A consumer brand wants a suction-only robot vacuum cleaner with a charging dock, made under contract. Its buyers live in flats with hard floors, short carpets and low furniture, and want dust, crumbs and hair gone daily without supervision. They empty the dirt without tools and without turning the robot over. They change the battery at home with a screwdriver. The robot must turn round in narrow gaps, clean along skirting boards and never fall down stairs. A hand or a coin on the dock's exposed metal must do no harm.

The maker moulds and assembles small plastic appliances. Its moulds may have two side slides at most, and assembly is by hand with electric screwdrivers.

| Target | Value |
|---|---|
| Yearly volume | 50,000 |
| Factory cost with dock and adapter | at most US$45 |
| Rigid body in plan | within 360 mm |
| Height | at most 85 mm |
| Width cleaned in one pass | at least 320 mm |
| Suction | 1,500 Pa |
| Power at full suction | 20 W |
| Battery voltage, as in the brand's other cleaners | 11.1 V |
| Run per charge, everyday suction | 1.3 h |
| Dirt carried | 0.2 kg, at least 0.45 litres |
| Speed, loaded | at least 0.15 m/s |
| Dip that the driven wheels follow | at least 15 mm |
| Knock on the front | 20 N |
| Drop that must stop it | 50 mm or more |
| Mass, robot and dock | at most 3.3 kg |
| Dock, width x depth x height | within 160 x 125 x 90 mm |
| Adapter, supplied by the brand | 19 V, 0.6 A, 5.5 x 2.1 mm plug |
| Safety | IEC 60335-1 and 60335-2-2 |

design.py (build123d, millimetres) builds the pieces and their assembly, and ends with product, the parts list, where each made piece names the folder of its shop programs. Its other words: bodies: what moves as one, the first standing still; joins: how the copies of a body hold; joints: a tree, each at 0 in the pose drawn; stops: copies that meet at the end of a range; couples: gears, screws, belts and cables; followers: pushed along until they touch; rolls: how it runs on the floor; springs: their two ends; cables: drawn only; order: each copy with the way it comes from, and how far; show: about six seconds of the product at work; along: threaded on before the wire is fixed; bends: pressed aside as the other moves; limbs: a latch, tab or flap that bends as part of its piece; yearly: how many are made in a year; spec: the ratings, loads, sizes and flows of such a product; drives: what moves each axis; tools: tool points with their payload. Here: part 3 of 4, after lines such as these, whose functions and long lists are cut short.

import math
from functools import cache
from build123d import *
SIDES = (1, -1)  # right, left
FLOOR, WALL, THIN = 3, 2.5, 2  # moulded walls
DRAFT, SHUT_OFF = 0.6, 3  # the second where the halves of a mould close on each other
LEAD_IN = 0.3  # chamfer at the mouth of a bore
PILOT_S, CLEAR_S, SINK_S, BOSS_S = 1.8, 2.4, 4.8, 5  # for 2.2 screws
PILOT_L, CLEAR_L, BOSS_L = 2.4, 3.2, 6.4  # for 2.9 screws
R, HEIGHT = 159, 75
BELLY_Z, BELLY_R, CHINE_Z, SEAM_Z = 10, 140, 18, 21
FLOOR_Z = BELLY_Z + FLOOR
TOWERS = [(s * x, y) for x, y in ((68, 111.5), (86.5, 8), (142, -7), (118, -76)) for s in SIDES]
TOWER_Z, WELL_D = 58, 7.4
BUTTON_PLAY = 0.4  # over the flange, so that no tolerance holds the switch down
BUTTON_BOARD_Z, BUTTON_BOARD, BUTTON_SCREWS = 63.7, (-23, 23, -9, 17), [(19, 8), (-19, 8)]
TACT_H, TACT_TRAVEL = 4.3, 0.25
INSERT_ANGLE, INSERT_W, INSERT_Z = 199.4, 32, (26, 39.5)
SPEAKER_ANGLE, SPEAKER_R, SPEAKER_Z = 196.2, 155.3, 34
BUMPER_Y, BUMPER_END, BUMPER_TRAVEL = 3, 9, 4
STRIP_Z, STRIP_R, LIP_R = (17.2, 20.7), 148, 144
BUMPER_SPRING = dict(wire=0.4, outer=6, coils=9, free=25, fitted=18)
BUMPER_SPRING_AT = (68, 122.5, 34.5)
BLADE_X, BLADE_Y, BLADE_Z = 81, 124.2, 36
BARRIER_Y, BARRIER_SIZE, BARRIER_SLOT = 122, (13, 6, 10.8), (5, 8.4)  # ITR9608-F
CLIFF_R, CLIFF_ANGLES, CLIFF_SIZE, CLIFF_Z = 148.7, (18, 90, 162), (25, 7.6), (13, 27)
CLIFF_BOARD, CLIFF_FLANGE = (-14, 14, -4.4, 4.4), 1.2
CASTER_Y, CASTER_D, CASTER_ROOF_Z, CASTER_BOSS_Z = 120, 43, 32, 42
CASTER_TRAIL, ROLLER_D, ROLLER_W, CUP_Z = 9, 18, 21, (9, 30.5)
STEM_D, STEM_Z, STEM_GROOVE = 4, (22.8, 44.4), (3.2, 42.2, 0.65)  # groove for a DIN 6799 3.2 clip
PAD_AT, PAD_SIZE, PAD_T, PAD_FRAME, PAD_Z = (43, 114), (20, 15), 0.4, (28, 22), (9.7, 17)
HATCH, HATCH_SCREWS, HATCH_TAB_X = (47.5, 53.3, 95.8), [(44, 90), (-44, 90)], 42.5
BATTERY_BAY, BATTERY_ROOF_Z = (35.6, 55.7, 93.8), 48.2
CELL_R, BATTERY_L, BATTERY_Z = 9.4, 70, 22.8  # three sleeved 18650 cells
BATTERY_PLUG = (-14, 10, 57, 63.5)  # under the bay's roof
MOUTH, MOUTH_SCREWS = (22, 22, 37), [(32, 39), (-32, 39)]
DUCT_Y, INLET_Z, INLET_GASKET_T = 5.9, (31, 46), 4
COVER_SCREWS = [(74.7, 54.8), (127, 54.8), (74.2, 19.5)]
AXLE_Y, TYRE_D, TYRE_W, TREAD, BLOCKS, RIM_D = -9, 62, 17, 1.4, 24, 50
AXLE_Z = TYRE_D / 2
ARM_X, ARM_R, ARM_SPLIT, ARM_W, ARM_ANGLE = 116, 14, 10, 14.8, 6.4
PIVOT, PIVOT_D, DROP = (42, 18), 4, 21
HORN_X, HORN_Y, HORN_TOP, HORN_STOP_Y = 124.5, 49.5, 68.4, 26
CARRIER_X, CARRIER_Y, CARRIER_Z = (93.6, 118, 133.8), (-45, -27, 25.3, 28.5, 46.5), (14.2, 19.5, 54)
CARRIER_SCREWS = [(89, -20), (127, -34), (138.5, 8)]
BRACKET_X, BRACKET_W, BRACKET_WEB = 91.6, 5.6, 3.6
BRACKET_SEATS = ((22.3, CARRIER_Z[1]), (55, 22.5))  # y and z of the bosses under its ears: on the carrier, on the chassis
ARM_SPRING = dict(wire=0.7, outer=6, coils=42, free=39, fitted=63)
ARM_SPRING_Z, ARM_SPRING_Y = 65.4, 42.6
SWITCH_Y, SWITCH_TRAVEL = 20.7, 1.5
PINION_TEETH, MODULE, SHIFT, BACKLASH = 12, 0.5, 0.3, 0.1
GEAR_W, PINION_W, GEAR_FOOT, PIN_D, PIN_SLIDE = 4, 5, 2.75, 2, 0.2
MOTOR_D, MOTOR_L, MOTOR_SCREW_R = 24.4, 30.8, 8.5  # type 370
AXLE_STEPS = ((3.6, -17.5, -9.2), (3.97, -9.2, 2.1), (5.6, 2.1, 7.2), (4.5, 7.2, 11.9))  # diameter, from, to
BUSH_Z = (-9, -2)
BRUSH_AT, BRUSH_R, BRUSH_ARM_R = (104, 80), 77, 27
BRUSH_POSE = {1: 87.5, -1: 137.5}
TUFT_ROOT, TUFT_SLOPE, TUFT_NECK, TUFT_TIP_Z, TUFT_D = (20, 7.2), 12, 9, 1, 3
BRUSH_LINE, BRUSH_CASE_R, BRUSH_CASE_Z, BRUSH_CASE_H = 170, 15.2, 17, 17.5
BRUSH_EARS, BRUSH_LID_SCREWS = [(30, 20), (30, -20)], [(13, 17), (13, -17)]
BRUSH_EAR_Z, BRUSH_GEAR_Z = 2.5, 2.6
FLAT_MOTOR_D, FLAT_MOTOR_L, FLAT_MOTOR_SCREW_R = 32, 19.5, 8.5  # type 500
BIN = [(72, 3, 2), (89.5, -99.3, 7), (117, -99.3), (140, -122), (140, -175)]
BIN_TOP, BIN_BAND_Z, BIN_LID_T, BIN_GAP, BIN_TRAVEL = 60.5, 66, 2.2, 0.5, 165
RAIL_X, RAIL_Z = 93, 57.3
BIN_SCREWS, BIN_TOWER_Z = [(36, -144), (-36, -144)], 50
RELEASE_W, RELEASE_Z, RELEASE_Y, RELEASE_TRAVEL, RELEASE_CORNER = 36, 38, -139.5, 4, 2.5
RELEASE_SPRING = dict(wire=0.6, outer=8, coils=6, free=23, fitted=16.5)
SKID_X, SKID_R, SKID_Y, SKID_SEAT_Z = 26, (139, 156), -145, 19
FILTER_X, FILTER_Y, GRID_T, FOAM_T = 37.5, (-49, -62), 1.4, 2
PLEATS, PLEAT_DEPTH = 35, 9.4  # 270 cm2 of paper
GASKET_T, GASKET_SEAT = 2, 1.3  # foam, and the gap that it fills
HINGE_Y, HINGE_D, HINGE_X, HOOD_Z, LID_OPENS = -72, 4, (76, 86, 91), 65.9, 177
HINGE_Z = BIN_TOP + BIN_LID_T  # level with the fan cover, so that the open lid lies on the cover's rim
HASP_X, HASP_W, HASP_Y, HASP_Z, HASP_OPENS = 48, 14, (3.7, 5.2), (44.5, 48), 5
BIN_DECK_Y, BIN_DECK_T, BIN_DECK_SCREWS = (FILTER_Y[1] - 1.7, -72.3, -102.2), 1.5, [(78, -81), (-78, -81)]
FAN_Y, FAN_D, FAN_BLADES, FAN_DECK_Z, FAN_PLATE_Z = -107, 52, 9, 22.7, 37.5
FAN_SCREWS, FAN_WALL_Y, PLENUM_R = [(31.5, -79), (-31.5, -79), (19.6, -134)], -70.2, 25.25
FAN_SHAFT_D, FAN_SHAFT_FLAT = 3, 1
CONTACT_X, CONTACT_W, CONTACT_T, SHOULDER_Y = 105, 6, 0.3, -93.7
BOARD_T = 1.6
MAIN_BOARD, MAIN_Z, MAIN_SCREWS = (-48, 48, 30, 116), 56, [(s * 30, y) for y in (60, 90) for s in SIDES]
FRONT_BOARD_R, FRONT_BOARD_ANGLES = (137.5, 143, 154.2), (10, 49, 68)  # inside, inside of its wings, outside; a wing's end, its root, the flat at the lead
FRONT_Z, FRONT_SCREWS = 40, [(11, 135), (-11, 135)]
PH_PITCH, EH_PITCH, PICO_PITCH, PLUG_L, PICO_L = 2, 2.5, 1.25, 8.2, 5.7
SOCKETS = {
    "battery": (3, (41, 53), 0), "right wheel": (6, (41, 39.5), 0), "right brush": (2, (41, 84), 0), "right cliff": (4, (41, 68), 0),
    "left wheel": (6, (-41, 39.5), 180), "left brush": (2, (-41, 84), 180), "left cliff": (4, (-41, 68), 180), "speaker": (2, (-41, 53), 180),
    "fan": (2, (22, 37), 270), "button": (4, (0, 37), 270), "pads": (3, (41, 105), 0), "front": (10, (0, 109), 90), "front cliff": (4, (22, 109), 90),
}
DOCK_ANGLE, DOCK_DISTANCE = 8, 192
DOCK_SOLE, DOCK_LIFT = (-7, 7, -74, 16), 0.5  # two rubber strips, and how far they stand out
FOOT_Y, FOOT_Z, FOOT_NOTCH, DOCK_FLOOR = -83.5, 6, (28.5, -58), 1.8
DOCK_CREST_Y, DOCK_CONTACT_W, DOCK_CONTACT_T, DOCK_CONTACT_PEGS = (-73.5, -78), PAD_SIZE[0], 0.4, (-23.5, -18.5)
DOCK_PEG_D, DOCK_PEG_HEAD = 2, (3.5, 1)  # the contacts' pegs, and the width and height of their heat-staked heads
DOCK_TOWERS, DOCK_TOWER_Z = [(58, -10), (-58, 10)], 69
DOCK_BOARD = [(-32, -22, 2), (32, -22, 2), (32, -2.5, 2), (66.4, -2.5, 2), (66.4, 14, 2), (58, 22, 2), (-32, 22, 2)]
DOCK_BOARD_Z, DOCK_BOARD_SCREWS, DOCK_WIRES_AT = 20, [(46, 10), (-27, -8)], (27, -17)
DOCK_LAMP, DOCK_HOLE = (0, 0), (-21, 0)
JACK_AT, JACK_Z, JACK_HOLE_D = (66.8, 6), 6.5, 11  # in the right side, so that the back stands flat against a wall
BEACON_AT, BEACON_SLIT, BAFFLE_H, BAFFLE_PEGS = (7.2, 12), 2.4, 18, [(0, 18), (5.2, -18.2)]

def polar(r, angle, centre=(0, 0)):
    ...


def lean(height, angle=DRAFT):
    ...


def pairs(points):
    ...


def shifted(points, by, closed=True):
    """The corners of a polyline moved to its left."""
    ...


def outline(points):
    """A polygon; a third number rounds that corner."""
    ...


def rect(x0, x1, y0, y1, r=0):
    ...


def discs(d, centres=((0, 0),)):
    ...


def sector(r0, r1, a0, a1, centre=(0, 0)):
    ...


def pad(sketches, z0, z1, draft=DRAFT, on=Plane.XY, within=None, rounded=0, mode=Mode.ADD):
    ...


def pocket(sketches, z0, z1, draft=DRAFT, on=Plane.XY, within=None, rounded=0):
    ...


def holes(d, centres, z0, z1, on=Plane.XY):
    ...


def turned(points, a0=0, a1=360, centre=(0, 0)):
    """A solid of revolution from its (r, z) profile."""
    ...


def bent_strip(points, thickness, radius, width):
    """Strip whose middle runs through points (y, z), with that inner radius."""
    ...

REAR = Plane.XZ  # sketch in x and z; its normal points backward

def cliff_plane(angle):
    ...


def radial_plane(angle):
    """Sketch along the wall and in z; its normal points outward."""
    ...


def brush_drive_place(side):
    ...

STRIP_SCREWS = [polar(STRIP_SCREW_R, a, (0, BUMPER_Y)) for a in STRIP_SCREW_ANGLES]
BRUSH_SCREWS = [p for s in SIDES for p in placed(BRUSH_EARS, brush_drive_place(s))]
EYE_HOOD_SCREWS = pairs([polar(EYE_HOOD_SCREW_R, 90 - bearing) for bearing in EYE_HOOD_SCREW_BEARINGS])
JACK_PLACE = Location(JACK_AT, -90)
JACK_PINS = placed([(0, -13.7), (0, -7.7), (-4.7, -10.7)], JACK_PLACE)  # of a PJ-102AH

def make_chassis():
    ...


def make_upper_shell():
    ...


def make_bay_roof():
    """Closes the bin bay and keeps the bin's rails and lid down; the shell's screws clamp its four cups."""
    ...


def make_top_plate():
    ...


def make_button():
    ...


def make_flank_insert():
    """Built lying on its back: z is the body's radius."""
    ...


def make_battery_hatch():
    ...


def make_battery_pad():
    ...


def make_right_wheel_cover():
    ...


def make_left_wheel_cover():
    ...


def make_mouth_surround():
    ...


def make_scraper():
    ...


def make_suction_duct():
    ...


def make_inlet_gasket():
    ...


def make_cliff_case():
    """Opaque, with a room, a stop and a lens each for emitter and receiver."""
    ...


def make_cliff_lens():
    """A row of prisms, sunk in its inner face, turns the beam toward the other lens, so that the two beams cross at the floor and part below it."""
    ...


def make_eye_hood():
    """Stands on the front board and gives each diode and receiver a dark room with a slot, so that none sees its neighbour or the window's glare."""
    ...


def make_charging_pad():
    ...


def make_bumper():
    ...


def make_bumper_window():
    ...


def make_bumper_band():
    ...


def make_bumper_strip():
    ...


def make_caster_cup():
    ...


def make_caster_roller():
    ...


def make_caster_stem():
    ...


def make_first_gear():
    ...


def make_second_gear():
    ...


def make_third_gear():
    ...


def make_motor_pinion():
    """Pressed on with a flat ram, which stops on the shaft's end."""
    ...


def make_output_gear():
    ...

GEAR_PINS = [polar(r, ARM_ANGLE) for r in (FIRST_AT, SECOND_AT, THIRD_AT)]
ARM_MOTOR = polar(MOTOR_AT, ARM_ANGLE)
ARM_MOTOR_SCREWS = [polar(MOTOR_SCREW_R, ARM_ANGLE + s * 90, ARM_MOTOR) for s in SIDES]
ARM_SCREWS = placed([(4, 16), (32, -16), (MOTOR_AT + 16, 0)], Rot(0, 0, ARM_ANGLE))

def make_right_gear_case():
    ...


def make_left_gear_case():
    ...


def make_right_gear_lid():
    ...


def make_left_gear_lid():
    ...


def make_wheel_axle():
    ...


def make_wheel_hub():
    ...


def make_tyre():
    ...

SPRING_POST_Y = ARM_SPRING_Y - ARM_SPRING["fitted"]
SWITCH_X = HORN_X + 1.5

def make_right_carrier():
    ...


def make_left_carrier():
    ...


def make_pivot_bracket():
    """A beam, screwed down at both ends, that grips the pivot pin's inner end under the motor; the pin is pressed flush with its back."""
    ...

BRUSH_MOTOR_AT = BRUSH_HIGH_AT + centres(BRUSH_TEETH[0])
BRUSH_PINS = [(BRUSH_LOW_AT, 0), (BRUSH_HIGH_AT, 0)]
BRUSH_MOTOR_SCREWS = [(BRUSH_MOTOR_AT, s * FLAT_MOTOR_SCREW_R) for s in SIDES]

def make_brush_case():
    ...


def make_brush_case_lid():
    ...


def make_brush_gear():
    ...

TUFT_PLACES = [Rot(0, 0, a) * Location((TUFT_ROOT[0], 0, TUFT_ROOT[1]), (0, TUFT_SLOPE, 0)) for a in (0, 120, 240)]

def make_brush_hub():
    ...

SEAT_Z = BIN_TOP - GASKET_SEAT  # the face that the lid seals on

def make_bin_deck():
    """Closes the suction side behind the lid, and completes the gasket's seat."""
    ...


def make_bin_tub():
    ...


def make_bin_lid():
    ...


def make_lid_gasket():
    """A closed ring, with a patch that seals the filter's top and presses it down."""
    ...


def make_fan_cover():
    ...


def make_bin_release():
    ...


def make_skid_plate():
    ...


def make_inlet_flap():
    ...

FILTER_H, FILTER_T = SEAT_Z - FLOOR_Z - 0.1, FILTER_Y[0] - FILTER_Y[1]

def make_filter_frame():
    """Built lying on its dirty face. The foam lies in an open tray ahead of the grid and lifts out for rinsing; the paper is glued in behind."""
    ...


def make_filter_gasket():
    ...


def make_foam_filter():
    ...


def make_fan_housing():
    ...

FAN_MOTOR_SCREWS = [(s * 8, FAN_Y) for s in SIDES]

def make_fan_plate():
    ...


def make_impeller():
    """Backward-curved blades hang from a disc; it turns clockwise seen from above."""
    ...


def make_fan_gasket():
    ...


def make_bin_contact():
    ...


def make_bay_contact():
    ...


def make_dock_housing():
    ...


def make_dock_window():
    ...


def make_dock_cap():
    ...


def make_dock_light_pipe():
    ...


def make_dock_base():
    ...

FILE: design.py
def make_dock_baffle():
    """Stands on the dock's board. Two slits narrow the middle beam to 3 degrees each way, and the wings cut the side beams off at the centre line."""
    (x, y), t, half = BEACON_AT, 1.5, 4.4
    front, back, stop = DOCK_BOARD[0][1] + 0.5, y + 5, -7
    with BuildPart() as baffle:
        pad(rect(-half, half, front, back) - rect(t - half, half - t, front + t, back - t), 0, BAFFLE_H)
        pad([rect(-x, x, front, front + t), rect(-half + 0.5, half - 0.5, stop, stop + t)], 0, BAFFLE_H)
        pocket(rect(-BEACON_SLIT / 2, BEACON_SLIT / 2, front - 1, stop + t + 1), t, BAFFLE_H, -DRAFT)
        pad(discs(3.6, BAFFLE_PEGS), 0, t, 0)
        pad(discs(CLEAR_S - 0.1, BAFFLE_PEGS), 0, -BOARD_T, 3)
    return baffle.part


def dock_sole_outline(grown=0):
    x0, x1, y0, y1 = DOCK_SOLE
    return rect(x0 - grown, x1 + grown, y0 - grown, y1 + grown, 3 + grown)


def make_dock_sole():
    with BuildPart() as sole:
        pad(dock_sole_outline(), 0, 2 * DOCK_LIFT, 0)
    return sole.part


DOCK_LEAF_Z, DOCK_CREST_Z = DOCK_FLOOR + DOCK_CONTACT_T / 2, PAD_Z[0] - DOCK_LIFT - DOCK_CONTACT_T / 2  # the crest as the robot's pad holds it down
DOCK_LEAF_PATH = [(-14, DOCK_LEAF_Z), (-30, DOCK_LEAF_Z), (DOCK_CREST_Y[0] + 7, 3), *[(y, DOCK_CREST_Z) for y in DOCK_CREST_Y], (DOCK_CREST_Y[1] - 2, 2.8)]


def make_dock_contact():
    with BuildPart() as contact:
        bent_strip(DOCK_LEAF_PATH, DOCK_CONTACT_T, 2 * DOCK_CONTACT_T, DOCK_CONTACT_W)
        holes(DOCK_PEG_D + 0.1, [(0, y) for y in DOCK_CONTACT_PEGS], 0, 3)
    return contact.part


# Circuit boards, bare

def board(shape, screws=(), thickness=BOARD_T):
    with BuildPart() as laminate:
        pad(shape, 0, thickness, 0)
        if screws:
            holes(CLEAR_S, screws, 0, thickness)
    return laminate.part


def make_main_board():
    return board(rect(*MAIN_BOARD, 3), MAIN_SCREWS)


def front_board_outline():
    (r0, wing_r, r1), (end, root, flat) = FRONT_BOARD_R, FRONT_BOARD_ANGLES
    x, y = polar(r0, flat)
    return sector(wing_r, r1, end, 180 - end) + sector(r0, wing_r + 1, root, 180 - root) + rect(-x, x, y, r0 + 1)


def make_front_board():
    return board(front_board_outline() - discs(CLEAR_L, EYE_HOOD_SCREWS), FRONT_SCREWS)  # wide holes at the hood's screws take up the chassis' shrinkage


def make_button_board():
    return board(rect(*BUTTON_BOARD, 2), BUTTON_SCREWS)


def make_cliff_board():
    return board(rect(*CLIFF_BOARD, 1.5), thickness=1)


def make_dock_board():
    return board(outline(DOCK_BOARD) - discs(1.6, JACK_PINS), DOCK_BOARD_SCREWS + BAFFLE_PEGS)


# Springs

def coil(spring):
    with BuildPart() as tube:
        pad(discs(spring["outer"]) - discs(spring["outer"] - 2 * spring["wire"]), 0, spring["fitted"], 0)
    return tube.part


def make_arm_spring():
    return coil(ARM_SPRING)


def make_bumper_spring():
    return coil(BUMPER_SPRING)


def make_release_spring():
    return coil(RELEASE_SPRING)


# Bought parts

def pan_screw(d, length, head_d, head_h, point=0.0):
    with BuildPart() as screw:
        tip = [(0.1 * d, -length), (d / 2, -length + point)] if point else [(0.38 * d, -length), (d / 2, -length + 0.12 * d)]
        add(turned([(0, -length), *tip, (d / 2, 0), (head_d / 2, 0), (head_d / 2, 0.5 * head_h), (0.33 * head_d, head_h), (0, head_h)]))
        pocket(rect(-0.26 * head_d, 0.26 * head_d, -0.1 * d, 0.1 * d) + rect(-0.1 * d, 0.1 * d, -0.26 * head_d, 0.26 * head_d), head_h, 0.4 * head_h, 0)
    return screw.part


def make_small_screw(length):
    return pan_screw(2.2, length, 4.2, 1.8, 1.8)


def make_large_screw(length):
    return pan_screw(2.9, length, 5.5, 2.4, 2.3)


def make_dowel(d, length):
    with BuildPart() as pin:
        pad(discs(d), 0, length, 0)
        chamfer(pin.edges().filter_by(GeomType.CIRCLE), d / 10)
    return pin.part


def make_bush():
    with BuildPart() as bush:
        pad(discs(8) - discs(4), 0, 4, 0)
        chamfer(bush.edges().filter_by(GeomType.CIRCLE), 0.2)
    return bush.part


def make_stem_clip():
    with BuildPart() as clip:
        pad(discs(7) - discs(STEM_GROOVE[0]) - rect(0, 4, -1.35, 1.35), 0, 0.6, 0)
    return clip.part


def motor_can(d, length, boss_d, shaft_d, screw_r, screw_d):
    """The face lies on z = 0 and the shaft points to +z."""
    with BuildPart() as can:
        add(turned([(shaft_d / 2 + 0.02, 1.6), (boss_d / 2, 1.6), (boss_d / 2, 0), (d / 2, 0, 0.8), (d / 2, -length, 0.4), (shaft_d / 2 + 0.02, -length)]))
        holes(screw_d, [(0, s * screw_r) for s in SIDES], -3.5, 0)
    return can.part


def make_wheel_motor():
    with BuildPart() as motor:
        add(motor_can(MOTOR_D, MOTOR_L, 6.5, PIN_D, MOTOR_SCREW_R, 3))
        pad(discs(MOTOR_D - 1) - discs(5), -MOTOR_L, -MOTOR_L - 1.6, 0)  # encoder board, with its Hall sensor and socket
        pad([rect(-2, 2, -9.5, -7.5), rect(-6, 6, 7, 10)], -MOTOR_L - 1.6, -MOTOR_L - 5.6, 0)
    return motor.part


def make_wheel_rotor():
    with BuildPart() as rotor:
        pad(discs(PIN_D), -MOTOR_L - 5.6, GEAR_FOOT + GEAR_W + 0.3, 0)
        chamfer(rotor.edges().sort_by(Axis.Z)[-1], LEAD_IN)
        pad(discs(12), -MOTOR_L - 5.6, -MOTOR_L - 2.6, 0)  # magnet disc
    return rotor.part


def make_brush_motor():
    with BuildPart() as motor:
        add(motor_can(FLAT_MOTOR_D, FLAT_MOTOR_L, 6.5, PIN_D, FLAT_MOTOR_SCREW_R, 2))
        pad([rect(-11, -9, s * 3 - 0.2, s * 3 + 0.2) for s in SIDES], -FLAT_MOTOR_L, -FLAT_MOTOR_L - 2.5, 0)
    return motor.part


def make_brush_rotor():
    with BuildPart() as rotor:
        pad(discs(PIN_D), -FLAT_MOTOR_L + 1, 7.1, 0)
        chamfer(rotor.edges().sort_by(Axis.Z)[-1], LEAD_IN)
    return rotor.part


def make_fan_motor():
    return motor_can(28, 19, 8, FAN_SHAFT_D, 8, 2.5)

def make_fan_rotor():
    with BuildPart() as rotor:
        pad(discs(FAN_SHAFT_D), -18, 12.7, 0)
        chamfer(rotor.edges().sort_by(Axis.Z)[-1], LEAD_IN)
        pocket(rect(FAN_SHAFT_FLAT, 2, -2, 2), 4.7, 13, 0)  # the impeller is bonded against the end of this flat
    return rotor.part


def make_battery():
    """Three cells in a sleeve, lying along x."""
    pitch, r = 2 * CELL_R - 0.3, CELL_R
    corners = [(-pitch / 2, 0), (0, pitch * math.sin(math.pi / 3)), (pitch / 2, 0)]
    with BuildPart() as pack:
        pad(outline([(x, y, r) for x, y in shifted(corners, r)]), -BATTERY_L / 2, BATTERY_L / 2, 0, Plane.YZ)
        fillet([edge for end in pack.faces().filter_by(Axis.X) for edge in end.edges()], 1.5)
    return pack.part


def make_tuft():
    tip = (TUFT_PLACES[0].inverse() * Pos(BRUSH_R, 0, TUFT_TIP_Z)).position
    with BuildPart() as tuft:
        with BuildSketch(Plane.YZ.offset(TUFT_NECK)):
            Circle(TUFT_D / 2)
        with BuildSketch(Plane.YZ.offset(tip.X)), Locations((0, tip.Z)):
            Ellipse(4.2, 0.9)
        loft()
        pad(discs(TUFT_D), 0, TUFT_NECK, 0, Plane.YZ)
        pocket([outline([(tip.X - 24, 0.55 * y), (tip.X + 1, y - 0.25), (tip.X + 1, y + 0.25)]) for y in (-2.4, -0.8, 0.8, 2.4)], -2, tip.Z + 2, 0)
    return tuft.part


def make_pleat_pack():
    x = FILTER_X - 2.3
    folds = [(-x + x * k / PLEATS, FOAM_T + GRID_T + (PLEAT_DEPTH - 0.9) * (k % 2)) for k in range(2 * PLEATS + 1)]
    with BuildPart() as pleats:
        pad(outline(folds + [(u, v + 0.9) for u, v in reversed(folds)]), -1.95, -FILTER_H + 1.95, 0, REAR)
    return pleats.part


def make_switch_case():
    with BuildPart() as case:
        pad(rect(-6.4, 6.4, -1.5, 5, 0.4) - discs(2, pairs([(3.25, 0)])), 0, 5.8, 0)
        holes(1.7, [(-1.5, 2.9)], -5, -1.6, REAR)
        pad([rect(x - 0.25, x + 0.25, -5, -1.5) for x in (-5.08, 0, 5.08)], 2.3, 3.5, 0)
    return case.part


def make_switch_plunger():
    with BuildPart() as plunger:
        pad(discs(1.6, [(-1.5, 2.9)]), SWITCH_Y - HORN_STOP_Y - SWITCH_TRAVEL, -3.8, 0, REAR)
        fillet(plunger.edges().group_by(Axis.Y)[-1], 0.3)
    return plunger.part


def make_tact_body():
    with BuildPart() as body:
        pad(rect(-3, 3, -3, 3), 0, 3.5, 0)
        pad([rect(-4.5, 4.5, s * 2.25 - 0.35, s * 2.25 + 0.35) for s in SIDES], 0, 0.3, 0)
        holes(3.7, [(0, 0)], 2.2, 3.5)
    return body.part


def make_tact_button():
    with BuildPart() as button:
        pad(discs(3.5), 2.7, TACT_H, 0)
    return button.part


def make_light_barrier():
    """Hangs under its board; the slot runs along y."""
    (length, width, height), (gap, depth) = BARRIER_SIZE, BARRIER_SLOT
    with BuildPart() as barrier:
        pad(rect(-length / 2, length / 2, -width / 2, width / 2), 0, -height, 0)
        pocket(rect(-gap / 2, gap / 2, -width, width), depth - height, -height, 0)
    return barrier.part


def make_speaker():
    with BuildPart() as speaker:
        add(turned([(0, -1), (3.6, -1.4), (8.4, -0.5), (8.4, 0), (10, 0), (10, -1), (8.1, -1), (7.7, -2.5), (5, -2.5), (5, -4, 0.5), (0, -4)]))
    return speaker.part


def make_connector(ways):
    """JST PH side-entry header with its plug; the origin is the middle of the pin row, the wires leave along +x."""
    with BuildPart() as connector:
        pad(rect(-1.35, 6.25, -ways - 0.95, ways + 0.95), 0, 4.8, 0)
        pad(rect(6.25, PLUG_L, -ways - 0.9, ways + 0.9), 0.3, 4.6, 0)
        pocket(rect(2, 6.25, -ways + 1.4, ways - 1.4), 4.2, 4.8, 0)  # keyway
    return connector.part


def make_battery_socket():
    """JST EH 3-way side-entry header with its plug, placed like the others."""
    with BuildPart() as socket:
        pad(rect(-1.5, 6.7, -5, 5), 0, 4.2, 0)
        pad(rect(6.7, PLUG_L, -4.7, 4.7), 0.3, 4, 0)
        pocket(rect(2, 6.7, -3.5, 3.5), 3.6, 4.2, 0)  # keyway
    return socket.part


def make_speaker_socket():
    """Molex PicoBlade 2-way side-entry header with its plug, placed like the others."""
    with BuildPart() as socket:
        pad(rect(-1.05, 4.45, -2.1, 2.1), 0, 3.5, 0)
        pad(rect(4.45, PICO_L, -2.1, 2.1), 0.2, 3.4, 0)
        pocket(rect(1.5, 4.45, -0.6, 0.6), 3, 3.5, 0)  # keyway
    return socket.part


def make_battery_plug():
    """JST SM plug in its receptacle, hanging under a face at z = 0."""
    x0, x1, y0, y1 = BATTERY_PLUG
    with BuildPart() as plug:
        pad(rect(x0 + 7, x1, y0, y1), 0, -10, 0)
        pad(rect(x0, x0 + 7, y0 + 0.8, y1 - 0.8), -0.9, -9.1, 0)
    return plug.part


def make_dc_jack():
    """Takes a 5.5 x 2.1 barrel plug along -y."""
    with BuildPart() as jack:
        pad(rect(-4.5, 4.5, -14.2, 0), 0, 11, 0)
        pocket(discs(6.3, [(0, JACK_Z)]) - discs(2, [(0, JACK_Z)]), 0, 9.5, 0, REAR)
    return jack.part


# Places

def facing(at, z_dir, x_dir=None):
    return Plane(at, x_dir=x_dir or ((0, 1, 0) if z_dir[0] else (1, 0, 0)), z_dir=z_dir).location


def on_arm(side, point=(0, 0), z=0):
    return side * (ARM_X + z), AXLE_Y + point[0], AXLE_Z + point[1]


def arm_place(side, point=(0, 0), z=0, way=1):
    return facing(on_arm(side, point, z), (side * way, 0, 0), (0, *polar(1, ARM_ANGLE)))


def case_place(side):
    return facing(on_arm(side), (1, 0, 0))


def brush_place(side):
    return Location((side * BRUSH_AT[0], BRUSH_AT[1], 0), BRUSH_POSE[side])


def in_brush_drive(side, point, z, way=1):
    return brush_drive_place(side) * facing((*point, z), (0, 0, way))


def switch_place(side):
    return Location((side * SWITCH_X, SWITCH_Y, CARRIER_Z[2] + 2.9), (0, 90 - 90 * side, 0)) * Pos(0, 0, -2.9)


def from_above(points, z):
    return [Location((*p, z)) for p in points]


def from_below(points, z):
    return [Location((*p, z), (180, 0, 0)) for p in points]


def socket_place(name):
    _, at, angle = SOCKETS[name]
    return Location((*at, MAIN_Z + BOARD_T), angle)


def sockets(ways):
    return [name for name in SOCKETS if SOCKETS[name][0] == ways and name not in ("battery", "speaker")]


PLUG_WAYS = (2, 3, 4, 6, 10)
HOME = Location()
DOCK = Rot(0, 0, DOCK_ANGLE) * Pos(0, DOCK_DISTANCE, DOCK_LIFT)
ROLLER_AT = (0, CASTER_Y - CASTER_TRAIL, ROLLER_D / 2)
FAN_MOTOR = facing((0, FAN_Y, FAN_PLATE_Z + THIN), (0, 0, -1), (0, 1, 0))
FILTER = facing((0, FILTER_Y[0], FLOOR_Z + lean(FILTER_T)), (0, -1, 0)) * Rot(DRAFT, 0, 0)
FLAP_AT = (0, BIN[0][1] - WALL + lean(INLET_Z[1] - BELLY_Z), INLET_Z[1])
BIN_CLIP_Y = BIN[1][1] - WALL / 2 + lean(BIN_TOP - BELLY_Z)
TACT_Z = BUTTON_BOARD_Z + BOARD_T

if __name__ == "__main__":
    pinion, second_gear, rotor, motor = make_motor_pinion(), make_second_gear(), make_wheel_rotor(), make_wheel_motor()
    first_gear, third_gear, output_gear, axle = make_first_gear(), make_third_gear(), make_output_gear(), make_wheel_axle()
    hub, tyre, bush, arm_spring, bumper_spring = make_wheel_hub(), make_tyre(), make_bush(), make_arm_spring(), make_bumper_spring()
    switch_case, switch_plunger, barrier, bracket = make_switch_case(), make_switch_plunger(), make_light_barrier(), make_pivot_bracket()
    brush_case, brush_lid, brush_gear, brush_hub, tuft = make_brush_case(), make_brush_case_lid(), make_brush_gear(), make_brush_hub(), make_tuft()
    brush_motor, brush_rotor, cliff_case, cliff_board = make_brush_motor(), make_brush_rotor(), make_cliff_case(), make_cliff_board()
    charging_pad, bin_contact, bay_contact, dock_contact = make_charging_pad(), make_bin_contact(), make_bay_contact(), make_dock_contact()
    dock_sole, cliff_lens = make_dock_sole(), make_cliff_lens()
    gear_pin, brush_pin, pivot_pin = make_dowel(PIN_D, 14), make_dowel(PIN_D, 18), make_dowel(PIVOT_D, 45)
    small_short, small_long = make_small_screw(6.5), make_small_screw(9.5)
    large_short, large_long, fan_screw = make_large_screw(9.5), make_large_screw(13), make_large_screw(25)
    m2, m25, m3 = pan_screw(2, 4, 4, 1.6), pan_screw(2.5, 5, 5, 2.1), pan_screw(3, 5, 5.6, 2.4)
    plug = {ways: make_connector(ways) for ways in PLUG_WAYS}
    assembly = Compound(children=[
        HOME * make_chassis(),  # Chassis-1
        HOME * make_upper_shell(),  # Upper shell-1
        HOME * make_bay_roof(),  # Bay roof-1
        HOME * make_top_plate(),  # Top plate-1
        HOME * make_button(),  # Start button-1
        radial_plane(INSERT_ANGLE).location * make_flank_insert(),  # Flank insert-1
        radial_plane(SPEAKER_ANGLE).location * Pos(0, SPEAKER_Z, SPEAKER_R) * make_speaker(),  # Speaker-1
        HOME * make_battery_hatch(),  # Battery hatch-1
        Location((0, sum(BATTERY_BAY[1:]) / 2, BELLY_Z + THIN)) * make_battery_pad(),  # Battery pad-1
        Location((0, sum(BATTERY_BAY[1:]) / 2, BATTERY_Z)) * make_battery(),  # Battery-1
        Location((0, 0, BATTERY_ROOF_Z)) * make_battery_plug(),  # Battery plug-1
        HOME * make_right_wheel_cover(),  # Right wheel cover-1
        HOME * make_left_wheel_cover(),  # Left wheel cover-1
        HOME * make_mouth_surround(),  # Mouth surround-1
        HOME * make_scraper(),  # Scraper-1
        HOME * make_suction_duct(),  # Suction duct-1
        facing((0, DUCT_Y, sum(INLET_Z) / 2), (0, -1, 0)) * make_inlet_gasket(),  # Inlet gasket-1
        *[cliff_plane(a).location * cliff_case for a in CLIFF_ANGLES],  # Cliff case
        *[cliff_plane(a).location * Location((0, 0, CLIFF_Z[0]), turn) * cliff_lens for a in CLIFF_ANGLES for turn in (0, 180)],  # Cliff lens
        *[cliff_plane(a).location * Location((0, 0, CLIFF_Z[1] + CLIFF_FLANGE), 180 * (a < 90)) * cliff_board for a in CLIFF_ANGLES],  # Cliff board
        *[Location((*p, 0), 90) * charging_pad for p in pairs([PAD_AT])],  # Charging pad
        *[Location((s * CONTACT_X, SHOULDER_Y, RAIL_Z + 0.4)) * bay_contact for s in SIDES],  # Bay contact
        Location((0, 0, MAIN_Z)) * make_main_board(),  # Main board-1
        socket_place("battery") * make_battery_socket(),  # Battery socket-1
        socket_place("speaker") * make_speaker_socket(),  # Speaker socket-1
        *[socket_place(name) * plug[2] for name in sockets(2)],  # Connector 2 way
        socket_place("pads") * plug[3],  # Connector 3 way-1
        *[socket_place(name) * plug[4] for name in sockets(4)],  # Connector 4 way
        *[socket_place(name) * plug[6] for name in sockets(6)],  # Connector 6 way
        *[socket_place(name) * plug[10] for name in sockets(10)],  # Connector 10 way
        Location((0, 0, FRONT_Z)) * make_front_board(),  # Front board-1
        *[Location((s * BLADE_X, BARRIER_Y, FRONT_Z)) * barrier for s in SIDES],  # Light barrier
        Location((0, 0, FRONT_Z + BOARD_T)) * make_eye_hood(),  # Eye hood-1
        Location((0, 0, BUTTON_BOARD_Z)) * make_button_board(),  # Button board-1
        Location((0, 0, TACT_Z)) * make_tact_body(),  # Tactile switch body-1
        Location((0, 0, TACT_Z)) * make_tact_button(),  # Tactile switch button-1
        HOME * make_bumper(),  # Bumper-1
        HOME * make_bumper_window(),  # Bumper window-1
        HOME * make_bumper_band(),  # Bumper band-1
        HOME * make_bumper_strip(),  # Bumper strip-1
        *[facing((s * BUMPER_SPRING_AT[0], *BUMPER_SPRING_AT[1:]), (0, 1, 0)) * bumper_spring for s in SIDES],  # Bumper spring
        Location((0, CASTER_Y, 0)) * make_caster_cup(),  # Caster cup-1
        Location((0, CASTER_Y, 0)) * make_caster_stem(),  # Caster stem-1
        Location((0, CASTER_Y, STEM_GROOVE[1])) * make_stem_clip(),  # Stem clip-1
        facing(ROLLER_AT, (1, 0, 0)) * make_caster_roller(),  # Caster roller-1
        facing(ROLLER_AT, (1, 0, 0)) * Pos(0, 0, -14) * make_dowel(3, 28),  # Roller pin-1
        HOME * make_right_carrier(),  # Right carrier-1
        HOME * make_left_carrier(),  # Left carrier-1
        *[facing((s * (BRACKET_X - BRACKET_W / 2), *PIVOT), (s, 0, 0)) * pivot_pin for s in SIDES],  # Pivot pin
        *[Location((s * BRACKET_X, 0, 0)) * bracket for s in SIDES],  # Pivot bracket
        *[Location((s * BRACKET_X, y, z + WALL)) * large_short for y, z in BRACKET_SEATS for s in SIDES],  # Bracket screw
        *[facing((s * HORN_X, SPRING_POST_Y, ARM_SPRING_Z), (0, 1, 0)) * arm_spring for s in SIDES],  # Arm spring
        *[switch_place(s) * switch_case for s in SIDES],  # Lift switch case
        *[switch_place(s) * switch_plunger for s in SIDES],  # Lift switch plunger
        case_place(1) * make_right_gear_case(),  # Right gear case-1
        case_place(-1) * make_left_gear_case(),  # Left gear case-1
        case_place(1) * make_right_gear_lid(),  # Right gear lid-1
        case_place(-1) * make_left_gear_lid(),  # Left gear lid-1
        *[arm_place(s, ARM_MOTOR) * Rot(0, 0, 90 - 90 * s) * motor for s in SIDES],  # Wheel motor
        *[arm_place(s, ARM_MOTOR) * rotor for s in SIDES],  # Wheel rotor
        *[arm_place(s, ARM_MOTOR, GEAR_FOOT - 0.1) * pinion for s in SIDES],  # Motor pinion
        *[arm_place(s, p) * gear_pin for s in SIDES for p in GEAR_PINS],  # Gear pin
        *[arm_place(s, GEAR_PINS[0], GEAR_FOOT) * first_gear for s in SIDES],  # First gear
        *[arm_place(s, GEAR_PINS[1], GEAR_FOOT + GEAR_W + PINION_W, -1) * second_gear for s in SIDES],  # Second gear
        *[arm_place(s, GEAR_PINS[2], GEAR_FOOT) * third_gear for s in SIDES],  # Third gear
        *[arm_place(s, z=AXLE_STEPS[3][1]) * output_gear for s in SIDES],  # Output gear
        *[arm_place(s) * axle for s in SIDES],  # Wheel axle
        *[arm_place(s, z=z) * bush for s in SIDES for z in BUSH_Z],  # Axle bush
        *[facing(on_arm(s), (s, 0, 0)) * hub for s in SIDES],  # Wheel hub
        *[facing(on_arm(s), (s, 0, 0)) * tyre for s in SIDES],  # Tyre
        *[arm_place(s, p, THIN) * m3 for s in SIDES for p in ARM_MOTOR_SCREWS],  # Wheel motor screw
        *[arm_place(s, p, ARM_SPLIT + THIN) * small_short for s in SIDES for p in ARM_SCREWS],  # Gear lid screw
        *[brush_drive_place(s) * brush_case for s in SIDES],  # Brush case
        *[brush_drive_place(s) * brush_lid for s in SIDES],  # Brush case lid
        *[in_brush_drive(s, (BRUSH_MOTOR_AT, 0), BRUSH_CASE_H + THIN, -1) * brush_motor for s in SIDES],  # Brush motor
        *[in_brush_drive(s, (BRUSH_MOTOR_AT, 0), BRUSH_CASE_H + THIN, -1) * brush_rotor for s in SIDES],  # Brush rotor
        *[in_brush_drive(s, (BRUSH_MOTOR_AT, 0), BRUSH_GEAR_Z + 2 * PINION_W - 0.2) * pinion for s in SIDES],  # Motor pinion
        *[in_brush_drive(s, p, BRUSH_GEAR_Z + GEAR_W + PINION_W * (k + 1), -1) * second_gear for s in SIDES for k, p in enumerate(BRUSH_PINS)],  # Second gear
        *[in_brush_drive(s, p, 0.6) * brush_pin for s in SIDES for p in BRUSH_PINS],  # Brush gear pin
        *[brush_place(s) * Pos(0, 0, BRUSH_CASE_Z) * brush_gear for s in SIDES],  # Brush gear
        *[brush_place(s) * brush_hub for s in SIDES],  # Brush hub
        *[brush_place(s) * place * tuft for s in SIDES for place in TUFT_PLACES],  # Tuft
        *[in_brush_drive(s, p, BRUSH_CASE_H, -1) * m2 for s in SIDES for p in BRUSH_MOTOR_SCREWS],  # Brush motor screw
        *[in_brush_drive(s, p, BRUSH_CASE_H + THIN) * small_long for s in SIDES for p in BRUSH_LID_SCREWS],  # Brush lid screw
        HOME * make_bin_tub(),  # Bin tub-1
        HOME * make_bin_deck(),  # Bin deck-1
        HOME * make_bin_lid(),  # Bin lid-1
        Location((0, 0, BIN_TOP - GASKET_T)) * make_lid_gasket(),  # Lid gasket-1
        HOME * make_fan_cover(),  # Fan cover-1
        HOME * make_bin_release(),  # Bin release-1
        Location((0, SKID_Y, SKID_SEAT_Z + WALL)) * make_release_spring(),  # Release spring-1
        HOME * make_skid_plate(),  # Skid plate-1
        Location(FLAP_AT, (90 - DRAFT, 0, 0)) * make_inlet_flap(),  # Inlet flap-1
        FILTER * make_filter_frame(),  # Filter frame-1
        FILTER * make_foam_filter(),  # Foam filter-1
        FILTER * make_pleat_pack(),  # Pleat pack-1
        FILTER * Pos(0, 0, FILTER_T) * make_filter_gasket(),  # Filter gasket-1
        Location((0, 0, FAN_DECK_Z - GASKET_SEAT)) * make_fan_gasket(),  # Fan gasket-1
        HOME * make_fan_housing(),  # Fan housing-1
        HOME * make_fan_plate(),  # Fan plate-1
        Location((0, FAN_Y, 0)) * make_impeller(),  # Impeller-1
        FAN_MOTOR * make_fan_motor(),  # Fan motor-1
        FAN_MOTOR * make_fan_rotor(),  # Fan rotor-1
        *[Location((s * CONTACT_X, BIN_CLIP_Y, BIN_TOP - 0.6), (-DRAFT, 0, 0)) * bin_contact for s in SIDES],  # Bin contact
        *[place * m25 for place in from_below(FAN_MOTOR_SCREWS, FAN_PLATE_Z)],  # Fan motor screw
        *[place * fan_screw for place in from_above(FAN_SCREWS, FAN_PLATE_Z + THIN)],  # Fan screw
        *[place * small_short for place in from_above(BIN_DECK_SCREWS, SEAT_Z + BIN_DECK_T)],  # Fan cover screw
        *[place * large_long for place in from_below(BIN_SCREWS, BIN_TOWER_Z - WALL)],  # Bin screw
        Location((0, SKID_Y, SKID_SEAT_Z - THIN), (180, 0, 0)) * large_short,  # Skid screw-1
        *[place * large_long for place in from_below(TOWERS, TOWER_Z - WALL)],  # Shell screw
        *[place * large_short for place in from_above(pairs(CARRIER_SCREWS) + BRUSH_SCREWS, CARRIER_Z[1] + WALL)],  # Drive screw
        *[place * small_long for place in from_below(STRIP_SCREWS, STRIP_Z[0] + 1.9)],  # Strip screw
        *[place * small_long for place in from_below(HATCH_SCREWS + pairs(COVER_SCREWS), BELLY_Z + THIN)],  # Cover screw
        *[place * small_short for place in from_above(MOUTH_SCREWS, 21)],  # Duct screw
        *[place * small_short for place in from_above(MAIN_SCREWS, MAIN_Z + BOARD_T) + from_above(FRONT_SCREWS, FRONT_Z + BOARD_T)],  # Board screw
        *[place * small_long for place in from_above(EYE_HOOD_SCREWS, FRONT_Z + BOARD_T + THIN)],  # Hood screw
        *[place * small_short for place in from_below(BUTTON_SCREWS, BUTTON_BOARD_Z)],  # Button board screw
        DOCK * make_dock_housing(),  # Dock housing-1
        DOCK * make_dock_window(),  # Dock window-1
        DOCK * make_dock_cap(),  # Dock cap-1
        DOCK * Pos(*DOCK_LAMP) * make_dock_light_pipe(),  # Dock light pipe-1
        DOCK * make_dock_base(),  # Dock base-1
        *[DOCK * Pos(s * PAD_AT[0], 0, -DOCK_LIFT) * dock_sole for s in SIDES],  # Dock sole
        DOCK * Pos(0, 0, DOCK_BOARD_Z) * make_dock_board(),  # Dock board-1
        DOCK * Pos(0, 0, DOCK_BOARD_Z + BOARD_T) * JACK_PLACE * make_dc_jack(),  # Dock socket-1
        DOCK * Pos(0, 0, DOCK_BOARD_Z + BOARD_T) * make_dock_baffle(),  # Dock baffle-1
        *[DOCK * Pos(s * PAD_AT[0], 0) * dock_contact for s in SIDES],  # Dock contact
        *[DOCK * place * small_short for place in from_above(DOCK_BOARD_SCREWS, DOCK_BOARD_Z + BOARD_T)],  # Dock board screw
        *[DOCK * place * large_short for place in from_below(DOCK_TOWERS, DOCK_TOWER_Z - WALL)],  # Dock screw
    ])


# The product

UP, DOWN, FORE, AFT = [0, 0, 1], [0, 0, -1], [0, 1, 0], [0, -1, 0]
WHITE, BLACK, SMOKE = "#f1eff3 plastic", "#1b1b1d plastic", "#232126 plastic"
HOUSING, POM, NYLON = "PC-ABS", "acetal (POM)", "PA6"


def copies(name, *numbers):
    return [f"{name}-{n}" for n in numbers]


def made(material, finish, *names, **more):
    return {name: {"folder": name.lower().replace(" ", "_"), "material": material, "finish": finish, **more} for name in names}


def bought(what, *names, **more):
    return {name: {"bought": what, **more} for name in names}


def face_threads(d, pitch, r):
    return [{"male": False, "d": d, "pitch": pitch, "from": [0, s * r, 0], "to": [0, s * r, -3.5]} for s in SIDES]


def put(what, way=None, travel=80, **more):
    return {"put": what if isinstance(what, list) else [what], **({"from": way, "travel": travel} if way else {}), **more}


def hinge(name, on, at, axis, **more):
    return {"name": name, "type": "hinge", "on": on, "moves": name, "at": list(at), "axis": list(axis), **more}


def slide(name, on, at, axis, travel, **more):
    return {"name": name, "type": "slide", "on": on, "moves": name, "at": list(at), "axis": list(axis), "range": [0, travel], **more}


def mesh(follows, drive, count, between):
    return {"follows": follows, "drive": drive, "ratio": -count / PINION_TEETH, "between": between}


WHEEL_MOTOR = "brushed DC motor 370, 12 V, 6000 rpm free, 2.6 mN m rated, 1.1 A stalled, knurled 2 mm shaft, with Hall encoder"
BRUSH_MOTOR = "flat brushed DC motor 500, 12 V, 5600 rpm free, 1.8 mN m rated, 0.6 A stalled, knurled 2 mm shaft"
FAN_MOTOR_TYPE = "brushless DC fan motor 28 x 19 with driver, 12 V 14 W, 18000 rpm"
LIFT_SWITCH = "long-stroke snap-action switch 13 x 6.5 x 5.8 with pin plunger and solder tags, trips at 0.8 of 2.2 mm, 1 A"
TACT_SWITCH = "tactile switch 6 x 6 x 4.3, surface mount, 1.6 N"

pieces = {
    **made(HOUSING, WHITE, "Chassis", "Upper shell", "Top plate", "Bumper", "Bumper strip", "Battery hatch", "Right wheel cover", "Left wheel cover", "Mouth surround", "Bin tub", "Bin deck", "Bin lid", "Fan cover", "Bin release"),
    **made(POM, WHITE, "Skid plate"),
    **made("ABS", "chrome", "Start button"),
    **made("PC", SMOKE, "Flank insert", "Dock window", "Dock light pipe"),
    **made("PC", "clear", "Cliff lens"),
    **made("ABS", BLACK, "Cliff case", "Eye hood", "Dock baffle"),
    **made("SAN", SMOKE, "Bumper window"),
    **made(HOUSING, BLACK, "Bay roof", "Suction duct"),
    **made("PBT-GF30", BLACK, "Right carrier", "Left carrier", "Pivot bracket", "Brush case", "Brush case lid", "Fan housing", "Fan plate"),
    **made("ABS", "#2b2a2b plastic", "Dock housing", "Dock cap"),
    **made("ABS", "#2b2a2b plastic", "Dock base", set=True),
    **made("ABS", "grey plastic", "Filter frame"),
    **made("PA6-GF30", BLACK, "Right gear case", "Left gear case", "Right gear lid", "Left gear lid", "Impeller"),
    **made(POM, "ivory plastic", "Motor pinion", "Second gear", "Output gear"),
    **made(NYLON, "ivory plastic", "First gear", "Third gear"),
    **made(NYLON, "#6f8a2a plastic", "Brush gear"),
    **made(POM, BLACK, "Caster cup", "Wheel hub"),
    **made(NYLON, BLACK, "Caster roller"),
    **made("TPU", "#45423f plastic", "Brush hub"),
    **made("rubber NR", "#58585a rubber", "Tyre"),
    **made("rubber EPDM", "#85858b rubber", "Bumper band", "Scraper"),
    **made("rubber EPDM", "black rubber", "Inlet flap", flexible=True),
    **made("rubber EPDM", "black rubber", "Dock sole"),
    **made("foam", "black foam", "Inlet gasket", "Lid gasket", "Filter gasket", "Fan gasket", "Battery pad", "Foam filter"),
    **made("stainless steel 303", "stainless steel", "Wheel axle", "Caster stem"),
    **made("brass C260", "nickel", "Charging pad", flexible=True),
    **made("phosphor bronze", "nickel", "Bay contact", "Bin contact", "Dock contact", flexible=True),
    **made("spring steel", "steel", "Arm spring", "Bumper spring", "Release spring"),
    **made("FR4", "green", "Main board", "Front board", "Button board", "Cliff board", "Dock board"),
    **bought(WHEEL_MOTOR, "Wheel motor", material="steel", finish="zinc steel", grams=57, threads=face_threads(3, 0.5, MOTOR_SCREW_R)),
    **bought(WHEEL_MOTOR, "Wheel rotor", material="steel", finish="steel", grams=2.5),
    **bought(BRUSH_MOTOR, "Brush motor", material="steel", finish="zinc steel", grams=46, threads=face_threads(2, 0.4, FLAT_MOTOR_SCREW_R)),
    **bought(BRUSH_MOTOR, "Brush rotor", material="steel", finish="steel", grams=0.6),
    **bought(FAN_MOTOR_TYPE, "Fan motor", material="steel", finish="zinc steel", grams=56, threads=face_threads(2.5, 0.45, 8)),
    **bought(FAN_MOTOR_TYPE, "Fan rotor", material="steel", finish="steel", grams=1.7),
    **bought("lithium-ion battery pack, 3 x 18650, 11.1 V 1800 mAh, with protection board, thermistor and plug", "Battery", material="PVC sleeve", finish="blue plastic", grams=150),
    **bought(LIFT_SWITCH, "Lift switch case", material="pbt", finish="black plastic", grams=0.5),
    **bought(LIFT_SWITCH, "Lift switch plunger", material="pbt", finish="red plastic", grams=0.01),
    **bought(TACT_SWITCH, "Tactile switch body", material="pa6", finish="black plastic", grams=0.25),
    **bought(TACT_SWITCH, "Tactile switch button", material="pom", finish="grey plastic", grams=0.025),
    **bought("slotted infrared photo-interrupter ITR9608-F, 5 mm gap", "Light barrier", material="pc", finish="black plastic", grams=0.7),
    **bought("small loudspeaker 20 x 4, 32 ohm, 0.3 W", "Speaker", material="steel", finish="black", grams=2.5),
    **bought("DC power jack for a 5.5 x 2.1 plug, board mount, 24 V 2.5 A", "Dock socket", material="pbt", finish="black plastic", grams=1.5),
    **{f"Connector {ways} way": {"bought": f"JST PH {ways}-way side-entry header with keyed plug, 2 A", "material": "pa6", "finish": "ivory plastic", "grams": 0.15 * ways} for ways in PLUG_WAYS},
    **bought("JST EH 3-way side-entry header with keyed plug, 3 A", "Battery socket", material="pa6", finish="ivory plastic", grams=0.5),
    **bought("Molex PicoBlade 2-way side-entry header with keyed plug, 1 A", "Speaker socket", material="pa6", finish="ivory plastic", grams=0.1),
    **bought("JST SM 3-way latching wire-to-wire plug and receptacle, 3 A", "Battery plug", material="pa6", finish="black plastic", grams=1.2),
    **bought("pleated HEPA filter medium 70 x 42 x 9.4, class E11, 2 mm pitch", "Pleat pack", material="paper", finish="white", grams=4),
    **bought("tuft of 0.2 mm nylon bristles, 57 long", "Tuft", material="nylon", finish="black plastic", grams=0.3, flexible=True),
    **bought("sintered bronze bush 4 x 8 x 4", "Axle bush", material="sintered bronze SINT-A50, oil-soaked", finish="bronze, brass-coloured", grams=1),
    **bought("ISO2338 2x14", "Gear pin"), **bought("ISO2338 2x18", "Brush gear pin"), **bought("ISO2338 4x45", "Pivot pin"), **bought("ISO2338 3x28", "Roller pin"),
    **bought("DIN6799 3.2", "Stem clip"),
    **bought("ISO7045 M2x4", "Brush motor screw"), **bought("ISO7045 M2.5x5", "Fan motor screw"), **bought("ISO7045 M3x5", "Wheel motor screw"),  # all three go in with thread-locker
    **bought("TAPPING 2.2x6.5", "Gear lid screw", "Duct screw", "Board screw", "Button board screw", "Fan cover screw", "Dock board screw"),
    **bought("TAPPING 2.2x9.5", "Brush lid screw", "Strip screw", "Cover screw", "Hood screw"),
    **bought("TAPPING 2.9x9.5", "Skid screw", "Drive screw", "Bracket screw", "Dock screw"),
    **bought("TAPPING 2.9x13", "Bin screw", "Shell screw"),
    **bought("TAPPING 2.9x25", "Fan screw"),
}

CONNECTORS = ["Battery socket-1", "Speaker socket-1", *[f"Connector {ways} way-{n + 1}" for ways in PLUG_WAYS for n in range(len(sockets(ways)))]]
DOCK_COPIES = ["Dock housing-1", "Dock window-1", "Dock cap-1", "Dock light pipe-1", "Dock base-1", "Dock board-1", "Dock socket-1", "Dock baffle-1", *copies("Dock sole", 1, 2), *copies("Dock contact", 1, 2), *copies("Dock board screw", 1, 2), *copies("Dock screw", 1, 2)]

DOCK_LEAVES = 260

bodies = {
    "frame": ["Chassis-1"],
    "bumper": ["Bumper-1", "Bumper window-1", "Bumper band-1", "Bumper strip-1", *copies("Strip screw", *range(1, 7))],
    "button": ["Start button-1", "Tactile switch button-1"],  # the one only rests on the other
    "caster swivel": ["Caster cup-1", "Caster stem-1", "Stem clip-1", "Roller pin-1"],
    "caster roller": ["Caster roller-1"],
    "bin": ["Bin tub-1", "Bin deck-1", "Inlet flap-1", "Fan cover-1", "Release spring-1", "Skid plate-1", "Skid screw-1", "Filter frame-1", "Foam filter-1", "Pleat pack-1", "Filter gasket-1", "Fan gasket-1", "Fan housing-1", "Fan plate-1", "Fan motor-1",
            *copies("Bin contact", 1, 2), *copies("Fan motor screw", 1, 2), *copies("Fan screw", 1, 2, 3), *copies("Fan cover screw", 1, 2), *copies("Bin screw", 1, 2)],
    "release": ["Bin release-1"],
    "lid": ["Bin lid-1", "Lid gasket-1"],
    "dock": DOCK_COPIES,
    "fan": ["Fan rotor-1", "Impeller-1"],
}
joints = [
    slide("bumper", "frame", (0, R, STRIP_Z[1]), AFT, BUMPER_TRAVEL),
    slide("button", "frame", (0, 0, HEIGHT), DOWN, TACT_TRAVEL, range=[-BUTTON_PLAY, TACT_TRAVEL]),
    hinge("caster swivel", "frame", (0, CASTER_Y, CASTER_ROOF_Z), UP),
    hinge("caster roller", "caster swivel", ROLLER_AT, (1, 0, 0)),
    slide("bin", "frame", (0, -50, RAIL_Z), AFT, BIN_TRAVEL, after={"release": RELEASE_TRAVEL}, comes_out=True),
    slide("release", "bin", (0, SKID_Y, RELEASE_Z), DOWN, RELEASE_TRAVEL),
    hinge("lid", "bin", (0, HINGE_Y, HINGE_Z), (1, 0, 0), range=[0, LID_OPENS], holds_by=["Bin lid-1", "Bin tub-1"],
          after={"release": RELEASE_TRAVEL, "bin": BIN_TRAVEL, "right hasp": HASP_OPENS, "left hasp": HASP_OPENS}),
    slide("dock", "frame", (*polar(DOCK_DISTANCE, 90 + DOCK_ANGLE), 0), FORE, DOCK_LEAVES, loose=True),  # no joint: the dock stands by itself on the floor and the robot backs away from it
    hinge("fan", "bin", (0, FAN_Y, FAN_PLATE_Z), DOWN),
]
stops = [
    {"joint": "bumper", "at": 0, "between": ["Bumper strip-1", "Chassis-1"]},
    {"joint": "bumper", "at": BUMPER_TRAVEL, "between": ["Bumper strip-1", "Chassis-1"]},
    {"joint": "button", "at": -BUTTON_PLAY, "between": ["Start button-1", "Top plate-1"]},
    {"joint": "release", "at": 0, "between": ["Bin release-1", "Fan cover-1"]},
    {"joint": "release", "at": RELEASE_TRAVEL, "between": ["Bin release-1", "Bin tub-1"]},
    {"joint": "lid", "at": LID_OPENS, "between": ["Bin lid-1", "Fan cover-1"]},
]
joins = [
    ["Top plate-1", "Upper shell-1", "glue"], ["Flank insert-1", "Upper shell-1", "glue"], ["Speaker-1", "Chassis-1", "glue"],
    ["Battery plug-1", "Chassis-1", "glue"],  # only the receptacle; the plug pulls out of it through the hatch
    ["Battery pad-1", "Battery hatch-1", "glue"], ["Scraper-1", "Mouth surround-1", "glue"], ["Inlet gasket-1", "Suction duct-1", "glue"],
    *[[f"Cliff case-{n}", other, how] for n in (1, 2, 3) for other, how in (("Chassis-1", "glue"), (f"Cliff board-{n}", "glue"))],
    *[[f"Cliff lens-{k + 1}", f"Cliff case-{k // 2 + 1}", "glue"] for k in range(6)],
    *[[connector, "Main board-1", "solder"] for connector in CONNECTORS],
    ["Tactile switch body-1", "Button board-1", "solder"],
    ["Bumper window-1", "Bumper-1", "glue"], ["Bumper band-1", "Bumper-1", "glue"],
    ["Caster stem-1", "Caster cup-1", "press"], ["Roller pin-1", "Caster cup-1", "snap"],
    ["Lid gasket-1", "Bin lid-1", "glue"], ["Filter gasket-1", "Filter frame-1", "glue"], ["Fan gasket-1", "Bin tub-1", "glue"], ["Inlet flap-1", "Bin tub-1", "glue"], ["Pleat pack-1", "Filter frame-1", "glue"],
    ["Impeller-1", "Fan rotor-1", "glue"], ["Bin deck-1", "Bin tub-1", "glue"],
    ["Fan housing-1", "Bin tub-1", "glue"],  # a bead of sealant round the housing's upright wall; the fan comes out on its plate
    ["Dock light pipe-1", "Dock cap-1", "glue"], ["Dock window-1", "Dock housing-1", "glue"], ["Dock socket-1", "Dock board-1", "solder"], ["Dock baffle-1", "Dock board-1", "glue"],
]
springs = [{"copy": "Release spring-1", "from": ["bin", [0, SKID_Y, SKID_SEAT_Z + WALL]], "to": ["release", [0, SKID_Y, RELEASE_Z]]}]
drives = [{"joint": "fan", "by": ["Fan motor-1", "Fan rotor-1"], "rated": 0.005, "peak": 0.012, "speed": 18000 * 6}]
couples, followers, modules = [], [], []
